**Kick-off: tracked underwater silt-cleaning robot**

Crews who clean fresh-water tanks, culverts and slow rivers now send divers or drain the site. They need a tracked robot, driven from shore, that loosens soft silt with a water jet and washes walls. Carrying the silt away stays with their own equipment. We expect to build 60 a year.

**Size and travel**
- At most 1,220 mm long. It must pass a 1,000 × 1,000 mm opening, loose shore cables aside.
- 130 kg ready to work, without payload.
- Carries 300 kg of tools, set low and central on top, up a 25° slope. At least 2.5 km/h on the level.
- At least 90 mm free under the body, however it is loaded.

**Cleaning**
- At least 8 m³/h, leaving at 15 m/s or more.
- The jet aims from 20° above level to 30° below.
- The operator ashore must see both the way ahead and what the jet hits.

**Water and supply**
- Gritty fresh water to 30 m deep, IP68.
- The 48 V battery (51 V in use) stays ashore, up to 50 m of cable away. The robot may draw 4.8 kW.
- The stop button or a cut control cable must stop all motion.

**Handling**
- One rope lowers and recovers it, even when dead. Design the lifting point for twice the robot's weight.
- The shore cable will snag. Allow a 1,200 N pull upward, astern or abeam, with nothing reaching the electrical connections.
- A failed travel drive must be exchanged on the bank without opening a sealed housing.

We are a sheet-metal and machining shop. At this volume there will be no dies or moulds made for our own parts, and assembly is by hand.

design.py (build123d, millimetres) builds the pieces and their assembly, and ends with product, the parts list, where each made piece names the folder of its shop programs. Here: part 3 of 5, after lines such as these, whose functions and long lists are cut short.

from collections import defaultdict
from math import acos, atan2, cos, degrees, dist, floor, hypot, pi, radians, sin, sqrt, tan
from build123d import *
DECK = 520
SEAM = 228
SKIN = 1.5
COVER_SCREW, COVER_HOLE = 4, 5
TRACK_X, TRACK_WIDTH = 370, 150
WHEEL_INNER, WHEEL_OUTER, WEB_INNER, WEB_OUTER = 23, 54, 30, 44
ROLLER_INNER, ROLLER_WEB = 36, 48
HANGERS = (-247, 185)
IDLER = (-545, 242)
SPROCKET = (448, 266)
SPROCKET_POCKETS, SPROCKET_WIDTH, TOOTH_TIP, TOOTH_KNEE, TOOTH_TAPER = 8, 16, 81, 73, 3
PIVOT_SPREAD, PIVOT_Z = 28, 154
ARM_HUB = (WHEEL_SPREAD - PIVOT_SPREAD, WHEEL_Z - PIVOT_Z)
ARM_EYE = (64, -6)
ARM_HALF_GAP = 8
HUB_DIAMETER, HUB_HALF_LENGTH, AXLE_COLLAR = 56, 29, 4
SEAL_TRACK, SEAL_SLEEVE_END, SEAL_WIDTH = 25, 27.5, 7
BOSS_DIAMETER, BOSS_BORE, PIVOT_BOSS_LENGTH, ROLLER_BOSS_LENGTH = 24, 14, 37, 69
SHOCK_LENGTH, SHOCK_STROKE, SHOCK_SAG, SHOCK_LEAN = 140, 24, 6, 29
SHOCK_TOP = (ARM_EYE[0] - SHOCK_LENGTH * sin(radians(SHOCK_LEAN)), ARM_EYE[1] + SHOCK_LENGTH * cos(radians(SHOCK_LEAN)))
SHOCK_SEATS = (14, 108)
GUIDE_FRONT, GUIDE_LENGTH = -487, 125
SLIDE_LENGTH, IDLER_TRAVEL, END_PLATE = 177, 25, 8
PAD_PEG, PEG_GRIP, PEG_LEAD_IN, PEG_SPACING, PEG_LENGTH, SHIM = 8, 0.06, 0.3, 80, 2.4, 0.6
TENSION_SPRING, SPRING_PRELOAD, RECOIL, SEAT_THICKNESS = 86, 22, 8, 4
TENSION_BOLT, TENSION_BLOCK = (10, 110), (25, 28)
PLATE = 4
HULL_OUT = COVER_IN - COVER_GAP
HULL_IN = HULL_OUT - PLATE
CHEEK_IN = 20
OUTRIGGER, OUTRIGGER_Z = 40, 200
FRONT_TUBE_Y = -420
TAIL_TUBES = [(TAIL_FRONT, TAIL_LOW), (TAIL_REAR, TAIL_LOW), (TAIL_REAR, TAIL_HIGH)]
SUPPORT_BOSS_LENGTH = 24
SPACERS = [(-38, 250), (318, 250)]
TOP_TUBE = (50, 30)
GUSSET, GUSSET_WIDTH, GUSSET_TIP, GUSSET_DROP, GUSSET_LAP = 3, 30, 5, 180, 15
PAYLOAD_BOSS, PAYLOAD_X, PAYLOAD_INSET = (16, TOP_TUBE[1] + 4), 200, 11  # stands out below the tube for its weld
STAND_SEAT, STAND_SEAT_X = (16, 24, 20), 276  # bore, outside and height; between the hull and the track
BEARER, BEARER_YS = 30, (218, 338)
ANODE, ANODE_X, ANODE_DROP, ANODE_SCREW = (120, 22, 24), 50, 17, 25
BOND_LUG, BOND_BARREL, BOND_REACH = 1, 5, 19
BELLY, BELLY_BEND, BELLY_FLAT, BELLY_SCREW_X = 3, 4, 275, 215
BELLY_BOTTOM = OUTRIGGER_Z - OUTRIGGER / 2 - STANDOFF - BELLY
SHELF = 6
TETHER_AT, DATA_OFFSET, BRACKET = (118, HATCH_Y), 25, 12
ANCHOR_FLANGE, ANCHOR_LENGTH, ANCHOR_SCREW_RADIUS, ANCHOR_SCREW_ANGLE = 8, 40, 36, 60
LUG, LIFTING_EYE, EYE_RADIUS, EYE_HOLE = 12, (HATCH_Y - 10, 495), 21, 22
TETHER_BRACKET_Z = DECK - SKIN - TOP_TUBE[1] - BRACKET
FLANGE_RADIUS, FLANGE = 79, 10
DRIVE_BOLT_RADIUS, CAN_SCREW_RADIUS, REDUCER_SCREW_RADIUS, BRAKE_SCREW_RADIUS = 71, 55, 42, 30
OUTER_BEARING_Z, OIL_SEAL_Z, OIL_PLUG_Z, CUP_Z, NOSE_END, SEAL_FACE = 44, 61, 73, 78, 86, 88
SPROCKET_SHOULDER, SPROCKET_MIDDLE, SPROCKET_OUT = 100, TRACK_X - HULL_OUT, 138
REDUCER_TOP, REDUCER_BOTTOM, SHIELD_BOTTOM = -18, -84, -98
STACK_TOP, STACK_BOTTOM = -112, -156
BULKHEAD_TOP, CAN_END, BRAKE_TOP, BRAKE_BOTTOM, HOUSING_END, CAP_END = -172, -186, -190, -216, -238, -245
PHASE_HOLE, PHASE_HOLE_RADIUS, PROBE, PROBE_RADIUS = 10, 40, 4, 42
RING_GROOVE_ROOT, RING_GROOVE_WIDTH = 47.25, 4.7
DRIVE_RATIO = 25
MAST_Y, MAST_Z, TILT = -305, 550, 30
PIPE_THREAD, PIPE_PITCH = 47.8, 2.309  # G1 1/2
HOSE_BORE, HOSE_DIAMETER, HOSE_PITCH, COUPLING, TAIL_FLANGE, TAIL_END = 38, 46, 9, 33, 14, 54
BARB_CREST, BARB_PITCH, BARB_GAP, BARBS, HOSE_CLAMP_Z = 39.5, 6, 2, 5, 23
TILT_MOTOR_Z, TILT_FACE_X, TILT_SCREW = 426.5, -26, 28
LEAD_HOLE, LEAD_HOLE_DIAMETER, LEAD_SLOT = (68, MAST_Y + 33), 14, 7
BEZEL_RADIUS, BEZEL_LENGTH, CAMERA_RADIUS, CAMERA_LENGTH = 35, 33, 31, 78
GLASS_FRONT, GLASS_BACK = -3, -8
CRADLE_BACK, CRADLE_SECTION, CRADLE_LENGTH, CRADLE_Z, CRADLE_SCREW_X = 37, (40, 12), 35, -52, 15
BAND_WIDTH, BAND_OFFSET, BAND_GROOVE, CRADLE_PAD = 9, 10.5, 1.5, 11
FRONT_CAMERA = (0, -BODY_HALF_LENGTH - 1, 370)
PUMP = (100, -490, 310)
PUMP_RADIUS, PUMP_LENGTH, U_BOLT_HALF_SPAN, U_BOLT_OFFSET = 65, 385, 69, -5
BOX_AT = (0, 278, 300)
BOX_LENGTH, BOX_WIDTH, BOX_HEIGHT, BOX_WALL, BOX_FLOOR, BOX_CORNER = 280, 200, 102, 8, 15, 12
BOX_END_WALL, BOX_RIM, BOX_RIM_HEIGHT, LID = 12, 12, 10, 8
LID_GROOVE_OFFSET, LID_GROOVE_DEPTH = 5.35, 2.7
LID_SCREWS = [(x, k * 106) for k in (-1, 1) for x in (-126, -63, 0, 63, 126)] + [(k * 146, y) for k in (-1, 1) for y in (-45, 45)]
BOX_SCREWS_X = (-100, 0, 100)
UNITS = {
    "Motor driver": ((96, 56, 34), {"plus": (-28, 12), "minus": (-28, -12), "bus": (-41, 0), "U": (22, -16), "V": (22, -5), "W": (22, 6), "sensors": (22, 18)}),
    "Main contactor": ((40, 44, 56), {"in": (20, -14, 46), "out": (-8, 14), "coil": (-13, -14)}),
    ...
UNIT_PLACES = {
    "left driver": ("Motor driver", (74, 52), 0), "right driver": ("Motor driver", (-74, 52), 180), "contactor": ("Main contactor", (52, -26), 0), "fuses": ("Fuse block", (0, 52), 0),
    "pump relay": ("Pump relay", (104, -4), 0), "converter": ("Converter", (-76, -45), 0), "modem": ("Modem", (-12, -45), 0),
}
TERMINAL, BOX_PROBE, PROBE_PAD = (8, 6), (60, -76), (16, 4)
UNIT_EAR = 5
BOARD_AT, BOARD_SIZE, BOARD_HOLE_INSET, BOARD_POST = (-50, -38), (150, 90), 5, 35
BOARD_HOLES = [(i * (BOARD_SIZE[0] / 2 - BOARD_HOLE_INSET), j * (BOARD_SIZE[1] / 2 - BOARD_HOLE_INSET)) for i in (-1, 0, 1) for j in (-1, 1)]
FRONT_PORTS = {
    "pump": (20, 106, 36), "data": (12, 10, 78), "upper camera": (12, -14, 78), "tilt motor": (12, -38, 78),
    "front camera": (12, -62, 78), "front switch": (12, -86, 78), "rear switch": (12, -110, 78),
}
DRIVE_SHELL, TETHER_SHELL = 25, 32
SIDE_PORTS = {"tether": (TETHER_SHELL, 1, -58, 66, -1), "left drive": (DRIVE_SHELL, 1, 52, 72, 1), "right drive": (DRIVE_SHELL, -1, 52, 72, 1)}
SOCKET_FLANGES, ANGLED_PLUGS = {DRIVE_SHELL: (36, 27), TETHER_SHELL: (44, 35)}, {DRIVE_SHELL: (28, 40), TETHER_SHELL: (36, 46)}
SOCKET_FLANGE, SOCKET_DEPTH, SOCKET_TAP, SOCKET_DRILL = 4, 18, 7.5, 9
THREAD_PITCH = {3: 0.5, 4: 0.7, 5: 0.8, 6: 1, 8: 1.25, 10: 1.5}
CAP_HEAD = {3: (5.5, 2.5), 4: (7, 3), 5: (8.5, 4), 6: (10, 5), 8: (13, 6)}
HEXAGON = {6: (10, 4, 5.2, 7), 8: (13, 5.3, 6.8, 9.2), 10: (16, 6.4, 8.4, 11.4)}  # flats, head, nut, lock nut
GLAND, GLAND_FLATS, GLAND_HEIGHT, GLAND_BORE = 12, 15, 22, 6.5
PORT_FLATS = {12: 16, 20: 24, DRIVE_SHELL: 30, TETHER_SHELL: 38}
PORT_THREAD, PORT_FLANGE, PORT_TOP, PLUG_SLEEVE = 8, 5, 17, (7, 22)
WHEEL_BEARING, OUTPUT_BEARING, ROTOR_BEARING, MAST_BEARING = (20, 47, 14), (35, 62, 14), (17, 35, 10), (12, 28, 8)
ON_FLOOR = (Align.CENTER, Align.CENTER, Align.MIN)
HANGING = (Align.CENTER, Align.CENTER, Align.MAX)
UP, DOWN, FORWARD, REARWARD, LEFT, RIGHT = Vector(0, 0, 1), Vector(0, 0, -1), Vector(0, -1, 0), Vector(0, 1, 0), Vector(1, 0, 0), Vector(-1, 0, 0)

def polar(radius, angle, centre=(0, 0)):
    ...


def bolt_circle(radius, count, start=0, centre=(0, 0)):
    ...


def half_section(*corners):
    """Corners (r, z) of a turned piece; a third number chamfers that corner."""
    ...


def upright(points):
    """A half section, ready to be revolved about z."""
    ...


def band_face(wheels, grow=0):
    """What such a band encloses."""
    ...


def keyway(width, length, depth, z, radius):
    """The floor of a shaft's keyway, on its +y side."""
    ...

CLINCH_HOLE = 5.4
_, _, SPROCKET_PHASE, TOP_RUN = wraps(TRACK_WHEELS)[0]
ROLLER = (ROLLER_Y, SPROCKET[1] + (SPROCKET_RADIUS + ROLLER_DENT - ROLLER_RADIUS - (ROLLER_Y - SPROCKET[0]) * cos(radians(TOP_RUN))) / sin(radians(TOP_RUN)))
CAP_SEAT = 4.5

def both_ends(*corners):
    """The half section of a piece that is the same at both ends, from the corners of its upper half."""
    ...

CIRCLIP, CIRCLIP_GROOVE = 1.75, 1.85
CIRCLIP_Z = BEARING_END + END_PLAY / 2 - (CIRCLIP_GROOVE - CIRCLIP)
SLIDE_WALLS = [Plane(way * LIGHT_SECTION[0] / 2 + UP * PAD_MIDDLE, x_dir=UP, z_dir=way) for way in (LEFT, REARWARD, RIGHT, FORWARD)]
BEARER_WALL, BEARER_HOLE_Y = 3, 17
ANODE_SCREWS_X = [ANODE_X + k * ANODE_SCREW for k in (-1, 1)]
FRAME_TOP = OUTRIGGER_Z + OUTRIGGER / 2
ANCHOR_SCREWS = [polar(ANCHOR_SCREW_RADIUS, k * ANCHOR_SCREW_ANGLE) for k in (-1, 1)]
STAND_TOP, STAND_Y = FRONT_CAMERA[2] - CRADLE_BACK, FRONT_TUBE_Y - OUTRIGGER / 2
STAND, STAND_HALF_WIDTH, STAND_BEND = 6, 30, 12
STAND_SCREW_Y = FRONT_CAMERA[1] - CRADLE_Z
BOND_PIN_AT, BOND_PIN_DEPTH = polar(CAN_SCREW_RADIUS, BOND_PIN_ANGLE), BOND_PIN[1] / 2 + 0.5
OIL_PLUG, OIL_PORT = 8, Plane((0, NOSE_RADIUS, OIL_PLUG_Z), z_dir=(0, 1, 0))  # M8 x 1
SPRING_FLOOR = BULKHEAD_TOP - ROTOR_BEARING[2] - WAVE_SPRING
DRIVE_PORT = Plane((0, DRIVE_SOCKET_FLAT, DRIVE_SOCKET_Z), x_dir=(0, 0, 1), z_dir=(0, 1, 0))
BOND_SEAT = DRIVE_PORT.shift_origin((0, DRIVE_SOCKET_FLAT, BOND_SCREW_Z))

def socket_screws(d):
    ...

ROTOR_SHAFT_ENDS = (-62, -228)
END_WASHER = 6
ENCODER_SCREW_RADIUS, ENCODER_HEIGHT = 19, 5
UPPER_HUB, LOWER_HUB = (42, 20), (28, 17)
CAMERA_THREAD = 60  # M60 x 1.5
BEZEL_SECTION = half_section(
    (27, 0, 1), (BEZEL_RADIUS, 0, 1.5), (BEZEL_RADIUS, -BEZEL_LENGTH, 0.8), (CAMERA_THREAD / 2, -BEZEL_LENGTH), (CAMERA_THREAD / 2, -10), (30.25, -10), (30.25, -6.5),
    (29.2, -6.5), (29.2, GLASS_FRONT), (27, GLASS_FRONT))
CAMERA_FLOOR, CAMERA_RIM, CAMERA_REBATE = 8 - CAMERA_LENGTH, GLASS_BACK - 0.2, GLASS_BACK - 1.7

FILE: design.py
CAMERA_SECTION = half_section(
    (6, -CAMERA_LENGTH), (CAMERA_RADIUS, -CAMERA_LENGTH, 1.5), (CAMERA_RADIUS, -BEZEL_LENGTH - 1, 0.4), (28.9, -BEZEL_LENGTH - 1), (28.9, -BEZEL_LENGTH + 2), (CAMERA_THREAD / 2, -BEZEL_LENGTH + 2),
    (CAMERA_THREAD / 2, CAMERA_REBATE, 1.2), (26.1, CAMERA_REBATE), (26.1, CAMERA_RIM), (25, CAMERA_RIM), (25, CAMERA_FLOOR), (6, CAMERA_FLOOR))


def make_camera_bezel():
    with BuildPart() as bezel:
        revolve(upright(BEZEL_SECTION), Axis.Z)
    return bezel.part


def make_camera_body():
    with BuildPart() as body:
        revolve(upright(CAMERA_SECTION), Axis.Z)
    return body.part


LAMP_RADIUS, LAMP_DEPTH = 18, 5


def make_camera_module():
    with BuildPart() as module:
        revolve(upright([(0, GLASS_BACK - 1), (2, GLASS_BACK - 1), (5, GLASS_BACK - 2), (7, GLASS_BACK - 2), (10, GLASS_BACK - 0.5), (24.9, GLASS_BACK - 0.5), (24.9, GLASS_BACK - 8), (9, GLASS_BACK - 8), (9, -36),
                         (22, -36), (22, CAMERA_FLOOR), (19, CAMERA_FLOOR), (19, -44), (0, -44)]), Axis.Z)
        with Locations((0, 0, GLASS_BACK)), PolarLocations(LAMP_RADIUS, 4, 70):
            Hole(4.5, LAMP_DEPTH)
    return module.part


def make_lamp():
    with BuildPart() as lamp:
        revolve(upright([(0, 0), (4.5, 0), (4.5, LAMP_DEPTH - 0.6), (4, LAMP_DEPTH - 0.6), (2.2, 1.5), (1.5, 3), (0, 3)]), Axis.Z)
    return lamp.part


def make_camera_cradle():
    """About the camera's axis, with a rebate at each end of its back for a band."""
    with BuildPart() as cradle:
        with Locations((0, CRADLE_BACK - CRADLE_SECTION[1] / 2, 0)):
            Box(*CRADLE_SECTION, CRADLE_LENGTH)
        Cylinder(CAMERA_RADIUS, CRADLE_LENGTH, mode=Mode.SUBTRACT)
        with Locations(*[(0, CRADLE_BACK, k * CRADLE_LENGTH / 2) for k in (-1, 1)]):
            Box(CRADLE_SECTION[0], 2 * BAND_GROOVE, CRADLE_LENGTH - CRADLE_PAD, mode=Mode.SUBTRACT)
        with Locations(*[Plane((k * CRADLE_SCREW_X, CRADLE_BACK, 0), z_dir=(0, 1, 0)) for k in (-1, 1)]):
            Hole(2, CRADLE_SECTION[1])
    return cradle.part


def band_clamp(wheels, worm_at):
    """A worm-drive clamp, drawn tight round wheels, with its worm at that angle on the first."""
    with BuildPart() as clamp:
        with BuildSketch():
            add(band_face(wheels, 0.7) if len(wheels) > 1 else Circle(wheels[0][2] + 0.7, mode=Mode.PRIVATE))
            add(band_face(wheels) if len(wheels) > 1 else Circle(wheels[0][2], mode=Mode.PRIVATE), mode=Mode.SUBTRACT)
        extrude(amount=BAND_WIDTH / 2, both=True)
        with Locations(Rot(0, 0, worm_at) * Pos(wheels[0][2] + 4.3, 0, 0)):
            Box(8, 14, BAND_WIDTH + 1)
            with BuildSketch(Plane(polar(wheels[0][2] + 4.6, worm_at), z_dir=polar(1, worm_at + 90)), mode=Mode.PRIVATE) as head:
                RegularPolygon(3.5, 6, major_radius=False)
        extrude(head.sketch, 13)
    return clamp.part


def make_camera_band():
    corner = (CRADLE_SECTION[0] / 2, CRADLE_BACK - BAND_GROOVE)
    return band_clamp([(0, 0, CAMERA_RADIUS), (corner[0] - 0.05, corner[1] - 0.1, 0.1), (0.05 - corner[0], corner[1] - 0.1, 0.1)], 0)


# ---------------------------------------------------------------- pump and electronics box

PUMP_CABLE = (-42, 0, 372)


def make_pump_case():
    """Along z from the strainer: the water passes the impeller, flows round the motor and leaves by a G1 1/2 socket."""
    with BuildPart() as case:
        revolve(upright(half_section((0, 0), (PUMP_RADIUS, 0, 3), (PUMP_RADIUS, 335), (30, 365), (30, PUMP_LENGTH, 1), (PIPE_THREAD / 2, PUMP_LENGTH), (PIPE_THREAD / 2, 364), (PUMP_RADIUS - 2, 332),
                                     (PUMP_RADIUS - 2, 54), (22, 54), (22, 50), (PUMP_RADIUS - 2, 50), (PUMP_RADIUS - 2, 2), (0, 2))), Axis.Z)
        revolve(upright(half_section((8.03, 82), (50, 82, 6), (50, 315, 12), (0, 315), (0, 290.1), (8.03, 290.1), (8.03, 262), (25.5, 262), (25.5, 128), (8.03, 128))), Axis.Z)
        with Locations((0, 0, 200)), PolarLocations(56.5, 3, 60):
            Box(15, 3, 180)
        with Locations((*PUMP_CABLE[:2], 310)):
            Cylinder(8, PUMP_CABLE[2] - 310, align=ON_FLOOR)
        with Locations((0, 0, 26)), PolarLocations(PUMP_RADIUS, 30):
            Box(8, 5, 36, mode=Mode.SUBTRACT)
    return case.part


def make_pump_rotor():
    with BuildPart() as rotor:
        revolve(upright([(0, 58), (6, 58), (12, 60), (12, 74), (54, 74), (54, 78), (8, 78), (8, 128.1), (25, 128.1), (25, 261.9), (8, 261.9), (8, 290), (0, 290)]), Axis.Z)
        with Locations((0, 0, 65)), PolarLocations(0, 6), Locations(Pos(33, 0, 0) * Rot(0, 0, 30)):
            Box(36, 3, 20)
    return rotor.part


U_BOLT_LEG = PUMP[2] - OUTRIGGER_Z + OUTRIGGER / 2 + 12

def make_u_bolt():
    with BuildPart() as bolt:
        with BuildLine() as path:
            Line((-U_BOLT_HALF_SPAN, -U_BOLT_LEG), (-U_BOLT_HALF_SPAN, 0))
            ThreePointArc((-U_BOLT_HALF_SPAN, 0), (0, U_BOLT_HALF_SPAN), (U_BOLT_HALF_SPAN, 0))
            Line((U_BOLT_HALF_SPAN, 0), (U_BOLT_HALF_SPAN, -U_BOLT_LEG))
        with BuildSketch(Plane((-U_BOLT_HALF_SPAN, -U_BOLT_LEG, 0), z_dir=(0, 1, 0))):
            Circle(4)
        sweep(path=path.line)
    return bolt.part


def box_outline(grow):
    """The box's outside, drawn in by its wall and then grown on all sides."""
    with BuildSketch() as sketch:
        RectangleRounded(BOX_LENGTH + 2 * (grow - BOX_WALL), BOX_WIDTH + 2 * (grow - BOX_WALL), BOX_CORNER + grow)
    return sketch.sketch


def box_room():
    """The end walls are thicker, for the blind holes of the sockets' screws."""
    with BuildSketch() as sketch:
        RectangleRounded(BOX_LENGTH - 2 * BOX_END_WALL, BOX_WIDTH - 2 * BOX_WALL, BOX_CORNER)
    return sketch.sketch


def unit_screws(middle, size):
    return [(middle[0], middle[1] + k * (size[1] / 2 + UNIT_EAR)) for k in (-1, 1)]


FLOOR_TAP, FLOOR_DRILL = 8.3, 9.6
UNIT_TAPS = [spot for piece, middle, _ in UNIT_PLACES.values() for spot in unit_screws(middle, UNITS[piece][0])]
POST_TAPS = [(BOARD_AT[0] + x, BOARD_AT[1] + y) for x, y in BOARD_HOLES]
BOX_TAPS = [(x, y - BOX_AT[1]) for x in BOX_SCREWS_X for y in BEARER_YS]


def box_ports():
    """Each socket's size, and its plane on the outside of the wall, with x toward its key."""
    ports = {name: (d, Plane((x, -BOX_WIDTH / 2, z), x_dir=LEFT, z_dir=FORWARD)) for name, (d, x, z) in FRONT_PORTS.items()}
    return ports | {name: (d, Plane((k * BOX_LENGTH / 2, y, z), x_dir=REARWARD * way, z_dir=LEFT * k)) for name, (d, k, y, z, way) in SIDE_PORTS.items()}


def make_electronics_box():
    with BuildPart() as box:
        extrude(box_outline(BOX_WALL), BOX_HEIGHT)
        extrude(Pos(0, 0, BOX_HEIGHT) * box_outline(BOX_WALL + BOX_RIM), -BOX_RIM_HEIGHT)
        extrude(Pos(0, 0, BOX_FLOOR) * box_room(), BOX_HEIGHT, mode=Mode.SUBTRACT)
        with BuildSketch(Plane.XY.offset(BOX_HEIGHT)):
            add(box_outline(LID_GROOVE_OFFSET + RING_GROOVE_WIDTH / 2))
            add(box_outline(LID_GROOVE_OFFSET - RING_GROOVE_WIDTH / 2), mode=Mode.SUBTRACT)
        extrude(amount=-LID_GROOVE_DEPTH, mode=Mode.SUBTRACT)
        with Locations(*[(*spot, BOX_HEIGHT) for spot in LID_SCREWS]):
            Hole(2.5, BOX_RIM_HEIGHT)
        for spots, d, z, way in ((UNIT_TAPS, 4, BOX_FLOOR, 1), (POST_TAPS, 3, BOX_FLOOR, 1), (BOX_TAPS, 5, 0, -1)):
            with Locations(*[Plane((*spot, z), z_dir=(0, 0, way)) for spot in spots]):
                Hole(d / 2, FLOOR_TAP)
                Hole((d - THREAD_PITCH[d]) / 2, FLOOR_DRILL)
        for d, plane in box_ports().values():
            with Locations(plane):
                if d in SOCKET_FLANGES:
                    CounterSinkHole(d / 2, d / 2 + 0.5, BOX_END_WALL + 2, 90)
                    with Locations(*socket_screws(d)):
                        Hole(1.5, SOCKET_TAP)
                        Hole(1.25, SOCKET_DRILL)
                else:
                    Hole(d / 2, BOX_WALL + 2)
    return box.part


def make_box_lid():
    with BuildPart() as lid:
        extrude(box_outline(BOX_WALL + BOX_RIM), LID)
        with Locations(*LID_SCREWS):
            Hole(2.75)
    return lid.part


def make_lid_seal():
    with BuildPart() as seal:
        with BuildSketch(Plane.YZ):
            with Locations((BOX_WIDTH / 2 - BOX_WALL + LID_GROOVE_OFFSET, 0)):
                Circle(1.75)
        sweep(path=box_outline(LID_GROOVE_OFFSET).wire())
    return seal.part


def terminal_plane(size, spot):
    if len(spot) == 2:
        return Plane((*spot, size[2]))
    return Plane(spot, z_dir=(spot[0], 0, 0) if abs(spot[0]) == size[0] / 2 else (0, spot[1], 0))


def make_unit(size, terminals):
    """A potted unit with an ear at each side for an M4 screw."""
    length, width, height = size
    with BuildPart() as unit:
        Box(length, width, height, align=ON_FLOOR)
        fillet(unit.edges().filter_by(Axis.Z), 3)
        Box(16, width + 4 * UNIT_EAR, 4, align=ON_FLOOR)
        with Locations(*unit_screws((0, 0), size)):
            Hole(2.25)
        with Locations(*[terminal_plane(size, spot).offset(-3) for spot in terminals.values()]):
            Cylinder(TERMINAL[0] / 2, TERMINAL[1] + 3, align=ON_FLOOR)
    return unit.part


def make_controller_board():
    with BuildPart() as board:
        with BuildSketch():
            Rectangle(*BOARD_SIZE)
            with Locations(*BOARD_HOLES):
                Circle(1.6, mode=Mode.SUBTRACT)
        extrude(amount=1.6)
    return board.part


# ---------------------------------------------------------------- standard parts

def make_ring(bore, outside, height):
    with BuildPart() as ring:
        Cylinder(outside / 2, height, align=ON_FLOOR)
        if bore:
            Hole(bore / 2)
    return ring.part


def make_bearing_ring(bearing, inner):
    bore, outside, width = bearing
    race = bore + 0.32 * (outside - bore)
    return make_ring(bore, race, width) if inner else make_ring(race + 0.4, outside, width)


def make_o_ring(bore, cord):
    with BuildPart() as ring:
        Torus((bore + cord) / 2, cord / 2)
    return ring.part


def make_circlip():
    with BuildPart() as clip:
        with BuildSketch():
            Circle(24.72)
            with Locations((1, 0)):
                Circle(21.3, mode=Mode.SUBTRACT)
            with Locations((23, 0)):
                Rectangle(8, 10, mode=Mode.SUBTRACT)
        extrude(amount=CIRCLIP)
    return clip.part


def make_lip_seal(shaft, bore):
    """Its back lies on z = 0; its open side and lip face the pressure, toward +z."""
    lip, case = shaft / 2, bore / 2 + 0.1
    with BuildPart() as seal:
        revolve(upright([(case, SEAL_WIDTH), (case, 0), (lip + 2, 0), (lip, 2), (lip, 5), (lip + 2.5, 5.5), (lip + 2.5, 2), (case - 2, 2), (case - 2, SEAL_WIDTH)]), Axis.Z)
    return seal.part


def make_flanged_bush():
    with BuildPart() as bush:
        revolve(upright([(6.03, 1), (10, 1), (10, 0), (BOSS_BORE / 2 + 0.04, 0), (BOSS_BORE / 2 + 0.04, -11), (6.03, -11)]), Axis.Z)
    return bush.part


def hexagon(flats, z=0):
    with BuildSketch(Plane.XY.offset(z)) as sketch:
        RegularPolygon(flats / 2, 6, major_radius=False)
    return sketch.sketch


def socket_screw(head, d, length, flats, depth):
    """head: its corners, from the shank out and up to the top."""
    top = head[-1][1]
    with BuildPart() as screw:
        revolve(upright(half_section((0, -length), (d / 2, -length, d / 10), *head, (0, top))), Axis.Z)
        extrude(hexagon(flats, top), -depth, mode=Mode.SUBTRACT)
    return screw.part


def make_cap_screw(d, length):
    head, flats = CAP_HEAD[d]
    return socket_screw([(d / 2, 0), (head / 2, 0), (head / 2, d, d / 12)], d, length, flats, d / 2)


def make_washer_screw(length):
    return socket_screw([(3, 0), (6.5, 0), (6.5, 1), (5, 1), (5, 7, 0.5)], 6, length, 5, 3)


def make_button_screw(length):
    return socket_screw([(2, 0), (3.8, 0), (3.8, 0.33), (3.45, 0.9), (2.6, 1.65), (1.55, 2.2)], COVER_SCREW, length, 2.5, 1.4)


def make_flanged_screw(length):
    return socket_screw([(2, 0), (4.7, 0), (4.7, 0.6), (3.4, 0.8), (2.6, 1.65), (1.55, 2.2)], COVER_SCREW, length, 2.5, 1.4)


def make_serrated_screw(length):
    return socket_screw([(2.5, 0), (5.5, 0), (5.5, 1), (4.25, 1.4), (4.25, 5, 0.4)], 5, length, 4, 2.5)


def make_oil_plug():
    return socket_screw([(OIL_PLUG / 2, 0)], OIL_PLUG, 8, 4, 4)


def make_countersunk_screw(d, length):
    return socket_screw([(d / 2, -0.62 * d), (1.12 * d, 0)], d, length, {4: 2.5, 5: 3, 6: 4}[d], 0.4 * d)


def make_set_screw(length):
    return socket_screw([(2, 0)], 4, length, 2, 2.5)


SHOULDER_THREAD = {8: (6, 11, 13, 5.5), 12: (10, 16, 18, 9)}  # thread, its length, head's diameter and height


def make_shoulder_screw(d, shoulder):
    """ISO 7379; the shoulder's end is the origin."""
    thread, length, head, height = SHOULDER_THREAD[d]
    return socket_screw([(thread / 2, 0), (d / 2 - 0.015, 0), (d / 2 - 0.015, shoulder), (head / 2, shoulder), (head / 2, shoulder + height, 0.5)], thread, length, d / 2, height / 2)


def make_hexagon_bolt(d, length):
    with BuildPart() as bolt:
        extrude(hexagon(HEXAGON[d][0]), HEXAGON[d][1])
        revolve(upright(half_section((0, 0), (d / 2, 0), (d / 2, -length, 0.6), (0, -length))), Axis.Z)
    return bolt.part


def make_lock_nut(d):
    flats, _, height, locking = HEXAGON[d]
    with BuildPart() as nut:
        extrude(hexagon(flats), height)
        with Locations((0, 0, height)):
            Cone(0.47 * flats, 0.4 * flats, locking - height, align=ON_FLOOR)
        Hole(d / 2)
    return nut.part


def make_thin_nut(d):
    with BuildPart() as nut:
        extrude(hexagon(HEXAGON[d][0]), d / 2)
        Hole(d / 2)
    return nut.part


def make_clinch_nut():
    with BuildPart() as nut:
        revolve(upright([(2, -0.9), (CLINCH_HOLE / 2, -0.9), (CLINCH_HOLE / 2, 0), (3.95, 0), (3.95, 2), (2, 2)]), Axis.Z)
    return nut.part


def make_standoff(d, flats, length):
    """A hexagon post with a stud of 6 below and a tapped hole above."""
    with BuildPart() as post:
        extrude(hexagon(flats), length)
        Cylinder(d / 2, 6, align=HANGING)
        with Locations((0, 0, length)):
            Hole(d / 2, 10)
    return post.part


def make_gland():
    nut = 0.56 * GLAND_FLATS
    with BuildPart() as gland:
        revolve(upright([(0, -8), (GLAND / 2, -8), (GLAND / 2, 5.5), (nut, 5.5), (nut, GLAND_HEIGHT - 5), (0.4 * GLAND_FLATS, GLAND_HEIGHT), (0, GLAND_HEIGHT)]), Axis.Z)
        extrude(hexagon(GLAND_FLATS), 3.5)
        Hole(GLAND_BORE / 2)
    return gland.part


def port_depth(d):
    """How far a socket's terminals reach in from the outside of the wall."""
    return SOCKET_DEPTH if d in SOCKET_FLANGES else PORT_THREAD + d / 2


def port_bore(d, play=0):
    """The keyed hollow of a socket, or with play the nose of its plug."""
    with BuildSketch(Plane.XY.offset(PORT_TOP)) as sketch:
        Circle(d / 2 - 2.5 - play)
        with Locations((d / 2 - 2.5, 0)):
            Rectangle(2 + 2 * play, 2 + 2 * play, mode=Mode.SUBTRACT)
    return sketch.sketch


def make_socket(d):
    """A bulkhead socket with an O-ring under its flange; the wall's outside is z = 0."""
    with BuildPart() as socket:
        revolve(upright(half_section((0, -port_depth(d)), (d / 2 - 2, -port_depth(d)), (d / 2 - 2, -PORT_THREAD), (d / 2, -PORT_THREAD, 0.8), (d / 2, PORT_TOP, 0.8), (0, PORT_TOP))), Axis.Z)
        extrude(hexagon(PORT_FLATS[d]), PORT_FLANGE)
        extrude(port_bore(d), 8, dir=DOWN, mode=Mode.SUBTRACT)
    return socket.part


def make_flange_socket(d):
    """For an angled plug: four screws fix the way that its key points, and draw its O-ring on the wall."""
    pilot = d / 2 - 0.1
    with BuildPart() as socket:
        revolve(upright(half_section((0, -SOCKET_DEPTH), (d / 2 - 2, -SOCKET_DEPTH), (d / 2 - 2, -PORT_THREAD), (pilot, -PORT_THREAD, 0.8), (pilot, 0), (d / 2, 0), (d / 2, PORT_TOP, 0.8), (0, PORT_TOP))), Axis.Z)
        with BuildSketch():
            RectangleRounded(SOCKET_FLANGES[d][0], SOCKET_FLANGES[d][0], 4)
            with Locations(*socket_screws(d)):
                Circle(1.7, mode=Mode.SUBTRACT)
        extrude(amount=SOCKET_FLANGE)
        extrude(port_bore(d), 8, dir=DOWN, mode=Mode.SUBTRACT)
    return socket.part


def plug_length(d):
    return PLUG_SLEEVE[1] + 2 * d


def make_plug(d, cable_diameter):
    """Moulded on its cable, and locked by a threaded sleeve; an angled one leaves toward +x."""
    (start, end), (head, reach) = PLUG_SLEEVE, ANGLED_PLUGS.get(d, (0, 0))
    sleeve, boot = PORT_FLATS[d] / 2 + 1, cable_diameter / 2 + 1.5
    body = [(head / 2, end), (head / 2, end + head, 2), (0, end + head)] if head else [(d / 2, end), (d / 2, end + d), (boot, plug_length(d)), (0, plug_length(d))]
    with BuildPart() as plug:
        revolve(upright(half_section((0, PORT_TOP), (d / 2, PORT_TOP), (d / 2, start), (sleeve, start, 0.8), (sleeve, end, 0.8), *body)), Axis.Z)
        extrude(port_bore(d, 0.1), 7.5, dir=DOWN)
        if head:
            with Locations(Plane((0, 0, end + head / 2), z_dir=LEFT)):
                Cone(head / 2 - 2, boot, reach, align=ON_FLOOR)
    return plug.part


def make_spring_pin(d, length):
    """ISO 8752, as it is closed by its hole."""
    with BuildPart() as pin:
        revolve(upright(both_ends((d / 2 + 0.02, length / 2, 0.4), (0.3 * d, length / 2))), Axis.Z)
        Box(d, 0.3, length, align=(Align.MIN, Align.CENTER, Align.CENTER), mode=Mode.SUBTRACT)
    return pin.part


def make_dowel(d, length):
    """ISO 2338 m6."""
    with BuildPart() as dowel:
        revolve(upright(half_section((0, 0), (d / 2 + 0.005, 0, d / 10), (d / 2 + 0.005, length, d / 10), (0, length))), Axis.Z)
    return dowel.part


def make_grommet():
    with BuildPart() as grommet:
        revolve(upright(half_section((5, 2), (9, 2, 1), (9, 0), (LEAD_HOLE_DIAMETER / 2, 0), (LEAD_HOLE_DIAMETER / 2, -SKIN - SHELF), (8, -SKIN - SHELF), (6.5, -SKIN - SHELF - 2), (5, -SKIN - SHELF - 2))), Axis.Z)
        Box(LEAD_HOLE_DIAMETER, 0.5, 4 * SHELF, align=(Align.MAX, Align.CENTER, Align.CENTER), mode=Mode.SUBTRACT)  # slit, to go round the leads
    return grommet.part


def make_key(way):
    """DIN 6885 A, as it lies in that keyway."""
    with BuildPart() as key:
        extrude(keyway(*way), min(way[0], 7))
    return key.part


# ---------------------------------------------------------------- where each copy stands, and the order of work

SIDES = {"left": 1, "right": -1}
FLIP = Rot(180, 0, 0)
PLACES, BODIES = defaultdict(list), defaultdict(list, frame=[])
JOINS, JOINTS, STOPS, LOOPS, COUPLES, SPRINGS, DRIVES = [], [], [], [], [], [], []


def put(piece, place, body="frame"):
    PLACES[piece].append(place)
    BODIES[body].append(f"{piece}-{len(PLACES[piece])}")
    return BODIES[body][-1]


def copies(piece, shape):
    return [place * shape for place in PLACES[piece]]


def join(kind, first, *others):
    JOINS.extend([first, other, kind] for other in others)


def hinge(name, on, place, **more):
    JOINTS.append({"name": name, "type": "hinge", "on": on, "moves": name, "at": place.position, "axis": axis_of(place), **more})


def step(names, way=None, travel=60, **more):
    return {"put": [names] if isinstance(names, str) else list(names), **({} if way is None else {"from": way, "travel": travel}), **more}


def group(name, steps, way, travel):
    return [{"group": name, "steps": steps}, step("@" + name, way, travel)]


def across(x, y=0, z=0, way=1):
    """A place whose z points to the left (or the right) and whose y points up."""
    return Plane((x, y, z), x_dir=(0, way, 0), z_dir=(way, 0, 0)).location


def pointing(point, way):
    return Plane(point, z_dir=way).location


def axis_of(place):
    return Plane(place).z_dir


def screws(piece, place, spots, z, way=1, body="frame"):
    """Screws (or nuts) at spots on a face of that place, and the step that puts them in; those without a lock nut get thread lock."""
    names = [put(piece, place * Pos(*spot, z) * (FLIP if way < 0 else Pos()), body) for spot in spots]
    return step(names, axis_of(place) * way, 25)


def detour(straight, *before):
    """That step, for what has to come round a corner first."""
    return {"put": straight["put"], "path": [straight["from"] * straight["travel"], *before]}


def bearing(kind, place, inner_body, outer_body, shaft):
    rings = [put(kind + " inner ring", place, inner_body), put(kind + " outer ring", place, outer_body)]
    join("press", rings[0], shaft)
    return rings


def weld_frame():
    # TIG fillet welds throughout
    left, right = (put("Hull plate", across(x)) for x in (HULL_IN, -HULL_OUT))
    lying = [Plane((0, y, OUTRIGGER_Z), x_dir=FORWARD, z_dir=LEFT).location for y in (*HANGERS, FRONT_TUBE_Y)]
    *outriggers, front = (put(piece, place) for piece, place in zip(("Front outrigger", "Rear outrigger", "Front tube"), lying))
    tops = [put("Top tube", across(0, k * SEAM, DECK - SKIN - TOP_TUBE[1] / 2, -k)) for k in (-1, 1)]  # with the payload's bosses toward the deck
    bearers = [put("Box bearer", Plane((0, y - BEARER_HOLE_Y, BOX_AT[2]), x_dir=REARWARD, z_dir=RIGHT).location) for y in BEARER_YS]
    tails = [put("Tail tube", across(0, *spot)) for spot in TAIL_TUBES]
    ties = [front, *tails, *tops, *bearers]
    for plate in (left, right):
        join("weld", plate, *outriggers, *ties)
    support, pilot = put("Drive support", across(-PLATE / 2)), put("Support boss", across(0, *SPROCKET))
    join("weld", support, *tails, pilot)
    shelf = put("Mast shelf", Pos(0, 0, DECK - SKIN - SHELF))
    hanger = put("Tilt hanger", across(TILT_FACE_X, MAST_Y, TILT_MOTOR_Z))
    join("weld", shelf, tops[0], hanger)
    bracket, lug, stand = put("Tether bracket", Pos(*TETHER_AT, TETHER_BRACKET_Z)), put("Lifting lug", across(-LUG / 2)), put("Camera stand", Pos())
    join("weld", tops[1], bracket, lug)
    join("weld", stand, front)
    saddles, sleeves, posts = [], [], []
    for tube, y in ((outriggers[0], HANGERS[0]), (front, FRONT_TUBE_Y)):
        saddles.append(put("Pump saddle", Pos(PUMP[0], y + 12, PUMP[2]) * Rot(90, 0, 0)))
        sleeves += [put("Crush tube", Pos(PUMP[0] + k * U_BOLT_HALF_SPAN, y + U_BOLT_OFFSET, FRAME_TOP - OUTRIGGER)) for k in (-1, 1)]
        join("weld", tube, saddles[-1], *sleeves[-2:])
    for tube, y in zip(outriggers, HANGERS):
        posts += [put("Belly post", Pos(k * BELLY_SCREW_X, y, BELLY_BOTTOM + BELLY) * FLIP) for k in (-1, 1)]
        join("weld", tube, *posts[-2:])
        posts += [put("Stand seat", Pos(k * STAND_SEAT_X, y, OUTRIGGER_Z - OUTRIGGER / 2 - STAND_SEAT[2])) for k in (-1, 1)]
        join("weld", tube, *posts[-2:])
    for tube, way in zip(tops, (-1, 1)):
        posts += [put("Payload boss", Pos(k * PAYLOAD_X, way * (SEAM - PAYLOAD_INSET), DECK - SKIN - PAYLOAD_BOSS[1])) for k in (-1, 1)]
        join("weld", tube, *posts[-2:])
    steps = [step(left), step(outriggers, RIGHT, 200), step(ties, RIGHT), step(support, RIGHT, 300), step(pilot, RIGHT), step(right, RIGHT, 160), step(shelf, FORWARD), step(hanger, DOWN),
             step([bracket, *posts], DOWN), detour(step(lug, FORWARD), UP * 60), step(stand, FORWARD), step(sleeves, UP), step(saddles, UP)]
    for tube, way in zip(tops, (-1, 1)):
        y, z = way * (SEAM + (TOP_TUBE[0] + GUSSET) / 2), DECK - SKIN - TOP_TUBE[1]
        for plate, k in zip((left, right), SIDES.values()):
            gusset = put("Post gusset", Plane((k * HULL_IN, y - k * GUSSET / 2, z), x_dir=RIGHT * k, z_dir=REARWARD * k).location)
            join("weld", gusset, plate, tube)
            steps.append(step(gusset, REARWARD * way))
    for side, k in SIDES.items():
        x, out = k * TRACK_X, LEFT * k
        inner, outer = (put(piece, across(x + u * (CHEEK_IN + PLATE / 2) - PLATE / 2)) for piece, u in (("Inner cheek", -k), ("Outer cheek", k)))
        guide = put("Idler guide", Pos(x, GUIDE_FRONT + GUIDE_LENGTH / 2, IDLER[1]) * Rot(-90, 0, 0))
        end = put("Guide end", Pos(x, IDLER[0] + SLIDE_LENGTH + IDLER_TRAVEL, IDLER[1]) * Rot(-90, 0, 0))
        between = [put("Cheek spacer", across(x, *spot)) for spot in SPACERS]
        boss = put("Roller boss", across(x, *ROLLER))
        for plate in (inner, outer):
            join("weld", plate, *outriggers, guide, end, *between, boss)
        steps += [step(inner, out), step([guide, end, *between], out), step(outer, out), step(boss, out, 80)]
    return steps + fit_bushes(across(0, *SPROCKET), pilot, SUPPORT_BOSS_LENGTH, "frame")


# Under the heads of the rear anode's screws, the lugs of the drives' bonding leads
ANODE_LUGS = {side: Plane((x, BEARER_YS[1] - BEARER_HOLE_Y + BEARER_WALL, BOX_AT[2] - ANODE_DROP), x_dir=DOWN, z_dir=REARWARD).location for side, x in zip(SIDES, ANODE_SCREWS_X[::-1])}


def fit_anodes():
    """On bare seats of the bearers. They waste away in place of the aluminium housings: each drive is bonded to them by a lead, and the box by serrated screws"""
    steps, spots = [detour(step([put("Bond lug", place) for place in ANODE_LUGS.values()], REARWARD, 10), DOWN * 200)], [(k * ANODE_SCREW, 0) for k in (-1, 1)]
    for y, way in zip(BEARER_YS, (1, -1)):
        place = Plane((ANODE_X, y - BEARER_HOLE_Y, BOX_AT[2] - ANODE_DROP), x_dir=LEFT, z_dir=FORWARD).location
        head, nut = (ANODE[2], -BEARER_WALL) if way > 0 else (-BEARER_WALL - BOND_LUG, ANODE[2])
        steps += [detour(step(put("Anode", place), FORWARD, 40), DOWN * 200), detour(screws("Anode screw", place, spots, head, way) | {"travel": 70}, DOWN * way * 200),
                  detour(screws("Shock nut", place, spots, nut, -way), DOWN * 200)]
    return steps


def fit_bushes(place, boss, length, body):
    steps = []
    for end in (place, place * FLIP):
        steps.append(step(put("Flanged bush", end * Pos(0, 0, length / 2), body), axis_of(end), 20))
        join("press", boss, *steps[-1]["put"])
    return steps


def fit_discs(pieces, place, axle, web, body):
    """Each disc is pressed on its sleeve's knurl, up to the flange; a screw with thread lock clamps cap and sleeve on the axle. Gives the steps and the first disc."""
    steps, discs = [], []
    for end in (place, place * FLIP):
        sleeve, disc = (put(piece, end, body) for piece in pieces)
        join("press", sleeve, disc)
        discs.append(disc)
        steps += [*group(disc.lower(), [step(sleeve), step(disc, axis_of(end), 30)], axis_of(end), 30), step(put("Hub cap", end * Pos(0, 0, web), body), axis_of(end), 20),
                  screws("Hub screw", end, [(0, 0)], web + CAP_SEAT, body=body)]
        join("glue", axle, *steps[-1]["put"])
    return steps, discs[0]


def follow_track(side, wheel, disc):
    COUPLES.append({"follows": wheel, "drive": side + " sprocket", "between": [disc, f"Sprocket-{1 + (side == 'right')}"], "belt": f"Track-{1 + (side == 'right')}"})


def fit_wheel(side, name, place, carrier, hub, turned):
    """A live axle in two sealed bearings, which slide into the greased hub up to a circlip. The lip seals face the water."""
    axle = put("Wheel axle", place, name)
    ends = (place, place * FLIP)
    rings = [bearing("Wheel bearing", end * Pos(0, 0, AXLE_COLLAR), name, carrier, axle) for end in ends]
    clips = [put("Circlip", end * Pos(0, 0, CIRCLIP_Z + 0.05), carrier) for end in ends]
    join("snap", clips[0], hub)
    join("snap", clips[1], hub)
    steps = [step(clips[1], axis_of(ends[1]), 30), *group(name + " axle", [step(axle), *[step(pair, axis_of(end), 45) for pair, end in zip(rings, ends)]], axis_of(place), 80),
             step(clips[0], axis_of(place), 30)]
    for end in ends:
        seal, sleeve = put("Lip seal", end * Pos(0, 0, CIRCLIP_Z + CIRCLIP_GROOVE), carrier), put("Seal sleeve", end, name)
        join("press", hub, seal)
        join("glue", axle, sleeve)  # retaining compound, which seals its bore
        steps += [step(seal, axis_of(end), 30), step(sleeve, axis_of(end), 30)]
    discs, disc = fit_discs(("Wheel sleeve", "Wheel disc"), place * Rot(0, 0, turned), axle, WEB_OUTER, name)
    hinge(name, carrier, place)
    follow_track(side, name, disc)
    return steps, discs, disc


def arm_swing():
    """How far the arm turns until the shock is shut."""
    eye, top = hypot(*ARM_EYE), hypot(*SHOCK_TOP)
    out, shut = (acos((eye ** 2 + top ** 2 - length ** 2) / (2 * eye * top)) for length in (SHOCK_LENGTH, SHOCK_LENGTH - SHOCK_STROKE))
    return round(degrees(out - shut), 1)


def fit_station(side, number, y, way):
    """One sprung road wheel; way is -1 for a leading arm. The end wheels also bear the track's tension, so their shocks have more preload."""
    k, arm, shock, rod = SIDES[side], f"{side} arm {number}", f"{side} shock {number}", f"{side} shock rod {number}"
    pivot = across(k * TRACK_X, y + way * PIVOT_SPREAD, PIVOT_Z, way)
    axis, eye, top = axis_of(pivot), pivot * Pos(*ARM_EYE), pivot * Pos(*SHOCK_TOP)
    hub, boss = put("Wheel hub", pivot * Pos(*ARM_HUB), arm), put("Pivot boss", pivot, arm)
    plates = [put("Arm plate", pivot * Pos(0, 0, z), arm) for z in (ARM_HALF_GAP, -ARM_HALF_GAP - PLATE)]
    for plate in plates:
        join("weld", plate, hub, boss)
    # Range and lower stop hold on a level floor, on land. Unloaded, the arm droops 6 degrees more, until the shock is out, and bends the track with it
    hinge(arm, "frame", pivot, range=[0, arm_swing()])
    steps = [step(hub), step(plates[0], axis), step(boss, -axis), step(plates[1], -axis), *fit_bushes(pivot, boss, PIVOT_BOSS_LENGTH, arm)]
    centre = across(*(pivot * Pos(*ARM_HUB)).position)
    axle, discs, disc = fit_wheel(side, f"{side} wheel {number}", centre, arm, hub, (-4, 14, 10, 8)[number - 1])
    along = (top.position - eye.position).normalized()
    strut = Plane(top.position, x_dir=LEFT, z_dir=along).location
    seats = [top.position - along * length for length in SHOCK_SEATS]
    kind = "Middle shock" if number in (2, 3) else "Shock"
    unit = [put(kind + " body", strut, shock), put(kind + " rod", strut, rod), put(kind + " spring", strut * Pos(0, 0, -SHOCK_SEATS[1]), shock)]
    hinge(shock, "frame", top)
    JOINTS.append({"name": rod, "type": "slide", "on": shock, "moves": rod, "at": seats[1], "axis": along, "range": [-SHOCK_SAG, SHOCK_STROKE]})
    LOOPS.append({"between": [rod, arm], "at": eye.position, "axis": axis})
    SPRINGS.append({"copy": unit[2], "from": [shock, seats[0]], "to": [rod, seats[1]]})
    STOPS.append({"joint": arm, "at": 0, "between": [disc, f"Track-{1 + (side == 'right')}"]})
    STOPS.append({"joint": arm, "at": arm_swing(), "between": unit[:2]})
    pin = eye * Pos(0, 0, -ARM_HALF_GAP - PLATE - 0.5)
    steps += [*axle, step(unit, along), step(put("Eye screw", pin, arm), axis, 45), step(put("Shock nut", pin * FLIP, arm), -axis, 20), *discs]
    steps = group(arm, steps, -along, 220)
    for screw, nut, place in (("Pivot screw", "Pivot nut", pivot), ("Shock screw", "Shock nut", top)):
        shoulder = across(k * (TRACK_X - CHEEK_IN), place.position.Y, place.position.Z, k)
        steps += [step(put(screw, shoulder), LEFT * k, 70), screws(nut, shoulder, [(0, 0)], -PLATE, -1)]
    return steps


def fit_idler(side):
    """The bolt turns in the guide's end and drives a block, which pushes the idler forward through the spring. Of its 32 of take-up the track's stretch may use 18, or the robot gets too long;
    backed off, it slackens the spring even with the idler drawn in for changing the track."""
    x, slide, screw, pusher, number = SIDES[side] * TRACK_X, side + " idler slide", side + " tension bolt", side + " tension block", 1 + (side == "right")
    line = Plane((x, *IDLER), x_dir=UP, z_dir=REARWARD).location
    hub, tube, pads = put("Wheel hub", across(x, *IDLER), slide), put("Idler slide", line, slide), []
    join("weld", hub, tube)
    for wall in (line * wall.location for wall in SLIDE_WALLS):
        pads += [step(put(piece, wall * Pos(0, 0, z), slide), axis_of(wall), 15) for piece, z in (("Guide shim", 0), ("Guide pad", SHIM))]
        join("press", tube, *pads[-1]["put"])
    axle, discs, disc = fit_wheel(side, side + " idler", across(x, *IDLER), slide, hub, -4)
    start, plate = HUB_DIAMETER / 2 + SEAT_THICKNESS, SLIDE_LENGTH + IDLER_TRAVEL
    tip, nut_height = start + TENSION_SPRING + SEAT_THICKNESS, TENSION_BOLT[0] / 2
    inside = [put("Spring seat", line * Pos(0, 0, HUB_DIAMETER / 2), slide), put("Tension spring", line * Pos(0, 0, start), slide), put("Spring seat", line * Pos(0, 0, tip) * FLIP, pusher)]
    block, bolt = put("Tension block", line * Pos(0, 0, tip), pusher), put("Tension bolt", line * Pos(0, 0, plate + END_PLATE + nut_height + 1), screw)
    lock, thrust = (put("Tension nut", line * Pos(0, 0, z), screw) for z in (plate + END_PLATE, plate - nut_height))
    join("glue", bolt, thrust)  # thread lock of high strength
    per_mm, back = 360 / THREAD_PITCH[TENSION_BOLT[0]], SPRING_PRELOAD + IDLER_TRAVEL
    JOINTS.append({"name": screw, "type": "hinge", "on": "frame", "moves": screw, "at": (x, IDLER[0] + plate, IDLER[1]), "axis": FORWARD, "range": [-RECOIL * per_mm, back * per_mm],
                   "holds_by": [lock, f"Guide end-{number}"]})
    JOINTS.append({"name": pusher, "type": "slide", "on": "frame", "moves": pusher, "at": (x, IDLER[0] + tip, IDLER[1]), "axis": REARWARD, "range": [-RECOIL, back]})
    JOINTS.append({"name": slide, "type": "slide", "on": "frame", "moves": slide, "at": (x, GUIDE_FRONT, IDLER[1]), "axis": REARWARD, "range": [0, IDLER_TRAVEL], "after": {screw: back * per_mm}})
    COUPLES.append({"follows": pusher, "drive": screw, "ratio": 1 / per_mm, "between": [block, bolt]})
    SPRINGS.append({"copy": inside[1], "from": [slide, (x, IDLER[0] + start, IDLER[1])], "to": [pusher, (x, IDLER[0] + start + TENSION_SPRING, IDLER[1])]})
    STOPS.append({"joint": screw, "at": -RECOIL * per_mm, "between": inside[::2]})
    STOPS.append({"joint": screw, "at": back * per_mm, "between": [block, thrust]})
    STOPS.append({"joint": slide, "at": 0, "between": [disc, f"Track-{number}"]})
    STOPS.append({"joint": slide, "at": IDLER_TRAVEL, "between": [tube, f"Guide end-{number}"]})
    return [{"group": screw, "steps": [step(bolt), step(lock, FORWARD, 115)]}, detour(step("@" + screw, REARWARD, 106), UP * 100), step(thrust, FORWARD, 160), step(block, FORWARD, 110),
            *group(slide, [step(hub), step(tube, REARWARD), *pads, *axle, *discs, *[step(one, REARWARD, 160) for one in inside]], FORWARD, 140)]


def fit_roller(side):
    place, name = across(SIDES[side] * TRACK_X, *ROLLER), side + " roller"
    steps = fit_bushes(place, f"Roller boss-{1 + (side == 'right')}", ROLLER_BOSS_LENGTH, "frame")
    axle = put("Roller axle", place, name)
    discs, disc = fit_discs(("Roller sleeve", "Roller disc"), place, axle, ROLLER_WEB, name)
    hinge(name, "frame", place)
    follow_track(side, name, disc)
    return [*steps, step(axle, LEFT * SIDES[side], 100), *discs]


def drive_place(k):
    return across(k * HULL_OUT, *SPROCKET, k)

def fit_drive(side):
    """Wired, closed and leak-tested on the bench. The outer rings slide into their seats, so that no press goes through the balls."""
    k, wheel, motor = SIDES[side], side + " sprocket", side + " rotor"
    at, out = drive_place(k), LEFT * k
    # The output stands with its pockets on the track's drive links
    keyed = at * Rot(0, 0, (SPROCKET_PHASE if k > 0 else 180 - SPROCKET_PHASE) + 180 / SPROCKET_POCKETS)
    key_way, can_screws = Plane(keyed).y_dir, bolt_circle(CAN_SCREW_RADIUS, 6)
    nose, can, housing, cap, shield = (put(piece, at) for piece in ("Drive nose", "Motor can", "Brake housing", "End cap", "Bearing shield"))
    shaft, sprocket = put("Output shaft", keyed, wheel), put("Sprocket", keyed, wheel)
    inner, outer = (bearing("Output bearing", at * Pos(0, 0, z), wheel, "frame", shaft) for z in (-OUTPUT_BEARING[2], OUTER_BEARING_Z))
    lip = put("Oil seal", at * Pos(0, 0, OIL_SEAL_Z))
    seal = [put("Seal cup", at), put("Seal seat", at * Pos(0, 0, CUP_Z + 2)), put("Seal ring", at * Pos(0, 0, SEAL_FACE), wheel), put("Seal bellows", at, wheel)]
    spring, probe = put("Wave spring", at * Pos(0, 0, SPRING_FLOOR)), put("Drive probe", at * Pos(0, -PROBE_RADIUS, BRAKE_TOP))
    reducer = [put("Reducer case", at), put("Reducer carrier", keyed, wheel), put("Reducer sun", at, motor)]
    spindle, rotor, stator = put("Rotor shaft", at, motor), put("Rotor", at, motor), put("Stator", at)
    front, rear = (bearing("Rotor bearing", at * Pos(0, 0, z), motor, "frame", spindle) for z in (SHIELD_BOTTOM, BULKHEAD_TOP - ROTOR_BEARING[2]))
    brake = [put("Brake body", at), put("Brake disc", at, motor)]
    encoder = [put("Encoder head", at), put("Encoder magnet", at * Pos(0, 0, ROTOR_SHAFT_ENDS[1]), motor)]
    rings = [put("Housing O-ring", at * Pos(0, 0, z + way * (4 + RING_GROOVE_WIDTH / 2))) for z, way in ((-PLATE, -1), (CAN_END, 1), (HOUSING_END, 1))]
    pins, port = [put("Bond pin", at * Pos(*BOND_PIN_AT, z)) for z in (-PLATE, CAN_END, HOUSING_END)], at * DRIVE_PORT.location
    for pin, *halves in zip(pins, (nose, can, housing), (can, housing, cap)):
        join("press", pin, *halves)
    join("press", nose, lip, seal[0])
    join("press", seal[3], shaft)
    join("press", housing, spring)
    join("glue", nose, inner[1], outer[1])  # retaining compound, so that they can't creep in the aluminium
    join("glue", stator, can)
    join("glue", probe, housing)
    join("glue", spindle, rotor, encoder[1])
    hinge(wheel, "frame", across(k * TRACK_X, *SPROCKET))
    hinge(motor, "frame", across(k * (HULL_OUT + STACK_TOP), *SPROCKET))
    COUPLES.append({"follows": motor, "drive": wheel, "ratio": DRIVE_RATIO, "between": [reducer[2], reducer[1]], "unit": True})
    # 4.8 N m and 3000 rpm at the motor, 92% through the reducer, whose screws are of grade 12.9
    DRIVES.append({"joint": wheel, "by": [stator, rotor], "rated": 110, "peak": 160, "speed": 720, "brake": True})
    bench = [
        step(nose), step(rings[0], -out, 30),
        *group(side + " output shaft", [step(shaft), step(inner, -out), step(outer, out, 100), step(put("Carrier key", keyed, wheel), key_way, 20)], -out, 170),
        step(lip, out, 85), step(seal, out, 80), step(put("Oil plug", at * OIL_PORT.location), UP, 20), step(reducer, -out), step(shield, -out),
        screws("Reducer screw", at, bolt_circle(REDUCER_SCREW_RADIUS, 4, 45), REDUCER_BOTTOM - 8, -1) | {"travel": 100},
        *group(side + " rotor", [step(spindle), step(rotor, out, 110), step(front, out), step(rear, -out, 70), step(put("Sun key", at, motor), UP, 20)], -out, 60),
        *group(side + " can", [step(can), step(stator, -out, 110), step(pins[0], out, 20), step(pins[1], -out, 20)], -out, 240), screws("Can screw", at, can_screws, FLANGE),
        *group(side + " brake housing", [step(housing), step(rings[1], out, 30), step(spring, out, 20), step(probe, -out, 70), step(pins[2], -out, 20)], -out, 70),
        step(put("Brake key", at, motor), UP, 20), step(put("Drive socket", port), UP, 30), screws("Socket screw", port, socket_screws(DRIVE_SHELL), SOCKET_FLANGE),
        step(brake, -out), screws("Brake screw", at, bolt_circle(BRAKE_SCREW_RADIUS, 3, 150), BRAKE_BOTTOM, -1) | {"travel": 60},
        step(encoder, -out), screws("Encoder screw", at, bolt_circle(ENCODER_SCREW_RADIUS, 2), BRAKE_BOTTOM - ENCODER_HEIGHT, -1),
        *group(side + " end cap", [step(cap), step(rings[2], out, 30)], -out, 30), screws("Housing screw", at, can_screws, CAP_END, -1) | {"travel": 80}]
    bolts, end_bolt = bolt_circle(DRIVE_BOLT_RADIUS, 6), screws("End bolt", at, [(0, 0)], SPROCKET_OUT + END_WASHER, body=wheel)
    join("glue", shaft, *end_bolt["put"])  # thread lock
    front_bolt, rear_bolt = (bolts[3], bolts[0])[::k]
    return [*group(side + " drive", bench, out, 420), screws("Drive bolt", at, bolts, FLANGE),
            *[detour(screws("Lock nut", at, spots, -PLATE, -1), way * 300) for spots, way in (([*bolts[1:3], front_bolt], UP), (bolts[4:], DOWN), ([rear_bolt], REARWARD))],
            step(put("Sprocket key", keyed, wheel), key_way, 20), step(sprocket, out),
            step(put("End washer", at * Pos(0, 0, SPROCKET_OUT), wheel), out), end_bolt]


# Each port's socket and plug
PORT_PIECES = {12: ("Small socket", "Small plug"), 20: ("Pump socket", "Pump plug"), DRIVE_SHELL: ("Drive socket", "Drive plug"), TETHER_SHELL: ("Tether socket", "Tether plug")}


def port_place(name):
    return Pos(*BOX_AT) * box_ports()[name][1].location


def unit_place(name):
    _, middle, turn = UNIT_PLACES[name]
    return Pos(*BOX_AT) * Pos(*middle, BOX_FLOOR) * Rot(0, 0, turn)


def fit_electronics():
    """The box is wired, closed and leak-tested on the bench; every cable from outside ends in a plug."""
    at = Pos(*BOX_AT)
    floor_at = at * Pos(0, 0, BOX_FLOOR)
    box, probe = put("Electronics box", at), put("Box probe", floor_at * Pos(*BOX_PROBE))
    join("glue", probe, box)
    steps = [step(box), step([probe, *[put(piece, unit_place(name)) for name, (piece, _, _) in UNIT_PLACES.items()]], UP, 100), screws("Unit screw", floor_at, UNIT_TAPS, 4),
             screws("Board post", floor_at, POST_TAPS, 0), step(put("Controller board", floor_at * Pos(*BOARD_AT, BOARD_POST)), UP), screws("Board screw", floor_at, POST_TAPS, BOARD_POST + 1.6),
             *[step(put(PORT_PIECES[d][0], port_place(name)), plane.z_dir, 35) for name, (d, plane) in box_ports().items()],
             *[screws("Socket screw", port_place(name), socket_screws(d), SOCKET_FLANGE) for name, (d, *_) in SIDE_PORTS.items()],
             step(put("Lid seal", at * Pos(0, 0, BOX_HEIGHT - LID_GROOVE_DEPTH + 1.75)), UP, 20), step(put("Box lid", at * Pos(0, 0, BOX_HEIGHT)), UP, 20),
             screws("Lid screw", at, LID_SCREWS, BOX_HEIGHT + LID)]
    return [{"group": "electronics", "steps": steps}, detour(step("@electronics", UP, 59), REARWARD * 420), screws("Box screw", at, BOX_TAPS, -BEARER_WALL, -1) | {"travel": 200}]


def drive_lug(k):
    """On the boss of that drive, pointing forward."""
    return Plane((drive_place(k) * BOND_SEAT.location).position, x_dir=FORWARD, z_dir=UP).location


def plug_in():
    steps = [step([put("Bond lug", drive_lug(k)) for k in SIDES.values()], UP, 30), *[screws("Bond screw", drive_lug(k), [(0, 0)], BOND_LUG) for k in SIDES.values()],
             step([put("Drive plug", drive_place(k) * DRIVE_PORT.location) for k in SIDES.values()], UP, 30)]
    for name, (d, plane) in box_ports().items():
        plug = step(put(PORT_PIECES[d][1], port_place(name)), plane.z_dir, 130 if name in FRONT_PORTS else 20)
        steps.append(detour(plug, *[FORWARD * 150] * (name == "tether"), UP * 250))
    under = Pos(*TETHER_AT, TETHER_BRACKET_Z)
    return steps + [detour(step(put("Tether anchor", under), RIGHT, 60), UP * 120), step(put("Fairlead", under * Pos(0, 0, BRACKET)), UP, 40),
                    screws("Anchor screw", under, ANCHOR_SCREWS, -ANCHOR_FLANGE, -1) | {"travel": 300}]


def fit_hose_end(place, body):
    """The tail's G1 1/2 thread is made tight with sealant."""
    out = axis_of(place)
    tail, cuff = put("Hose tail", place, body), put("Hose cuff", place * Pos(0, 0, TAIL_FLANGE), body)
    clamp = put("Hose clamp", place * Pos(0, 0, HOSE_CLAMP_Z), body)
    join("press", cuff, tail)  # the cuff is the hose's own end, pushed over the barbs
    join("clamp", clamp, cuff)
    return [step(tail, out, 30), step(cuff, out, 50), step(clamp, out, 50)]


PUMP_PLACE = Plane(PUMP, x_dir=LEFT, z_dir=REARWARD).location


def fit_pump():
    pump = [put("Pump case", PUMP_PLACE), put("Pump rotor", PUMP_PLACE, "impeller")]
    hinge("impeller", "frame", PUMP_PLACE)
    DRIVES.append({"joint": "impeller", "by": pump, "rated": 2.8, "peak": 4, "speed": 22800})
    ys = [y + U_BOLT_OFFSET for y in (FRONT_TUBE_Y, HANGERS[0])]
    bolts = [put("U bolt", Pos(PUMP[0], y, PUMP[2]) * Rot(90, 0, 0)) for y in ys]
    return [detour(step(pump, UP, 20), FORWARD * 420), *fit_hose_end(PUMP_PLACE * Pos(0, 0, PUMP_LENGTH), "frame"),
            detour(step(bolts[1], UP), FORWARD * 140, UP * 160), step(bolts[0], UP, 210),
            screws("Lock nut", Pos(), [(PUMP[0] + k * U_BOLT_HALF_SPAN, y) for y in ys for k in (-1, 1)], OUTRIGGER_Z - OUTRIGGER / 2, -1)]


def build_camera(place, body):
    """A camera, banded to its cradle."""
    ahead = axis_of(place)
    module = put("Camera module", place, body)
    lamps = [put("Lamp", place * Pos(*spot, GLASS_BACK - LAMP_DEPTH), body) for spot in bolt_circle(LAMP_RADIUS, 4, 70)]
    case, cradle = put("Camera body", place, body), put("Camera cradle", place * Pos(0, 0, CRADLE_Z), body)
    bands = [put("Camera band", place * Pos(0, 0, CRADLE_Z + k * BAND_OFFSET), body) for k in (-1, 1)]
    join("glue", module, case)
    for band in bands:
        join("clamp", band, case, cradle)
    return [step(case), step(cradle, Plane(place).y_dir, 30), step(bands[0], -ahead, 30), step(bands[1], ahead, 50),
            step(put("Small gland", place * Pos(0, 0, -CAMERA_LENGTH) * FLIP, body), -ahead, 30), step([module, *lamps], ahead),
            step(put("Camera O-ring", place * Pos(0, 0, (GLASS_BACK + CAMERA_REBATE) / 2), body), ahead, 20), step(put("Camera glass", place * Pos(0, 0, GLASS_BACK), body), ahead, 20),
            step(put("Camera bezel", place, body), ahead, 30)]


def set_screw(piece, place, z, radius, length, body):
    return step(put(piece, place * Plane((0, -radius - length, z), z_dir=(0, -1, 0)).location, body), DOWN, 25)


TILT_PLACE = across(0, MAST_Y, TILT_MOTOR_Z, -1)


def fit_tilt_motor():
    unit = [put("Tilt motor case", TILT_PLACE), put("Tilt motor shaft", TILT_PLACE, "tilt motor")]
    hinge("tilt motor", "frame", across(0, MAST_Y, TILT_MOTOR_Z))
    # 17 N m and 3.7 rpm at the worm wheel
    DRIVES.append({"joint": "mast", "by": unit, "rated": 24, "peak": 40, "speed": 15, "brake": True})  # no brake, but a worm that locks itself
    spots = [(i * TILT_SCREW, j * TILT_SCREW) for i in (-1, 1) for j in (-1, 1)]
    return [step(unit, RIGHT), screws("Tilt motor screw", TILT_PLACE, spots, -TILT_FACE_X - PLATE, -1), step(put("Tilt key", TILT_PLACE, "tilt motor"), UP, 20),
            step(put("Lower sprocket", TILT_PLACE, "tilt motor"), LEFT, 30), set_screw("Short set screw", TILT_PLACE, LOWER_HUB[1] - 6, 6.99, 6, "tilt motor")]


def fit_front_camera():
    place = Plane(FRONT_CAMERA, x_dir=RIGHT, z_dir=FORWARD).location
    return [*group("front camera", build_camera(place, "frame"), UP, 40), screws("Cradle screw", Pos(), [(k * CRADLE_SCREW_X, STAND_SCREW_Y) for k in (-1, 1)], STAND_TOP - STAND, -1)]
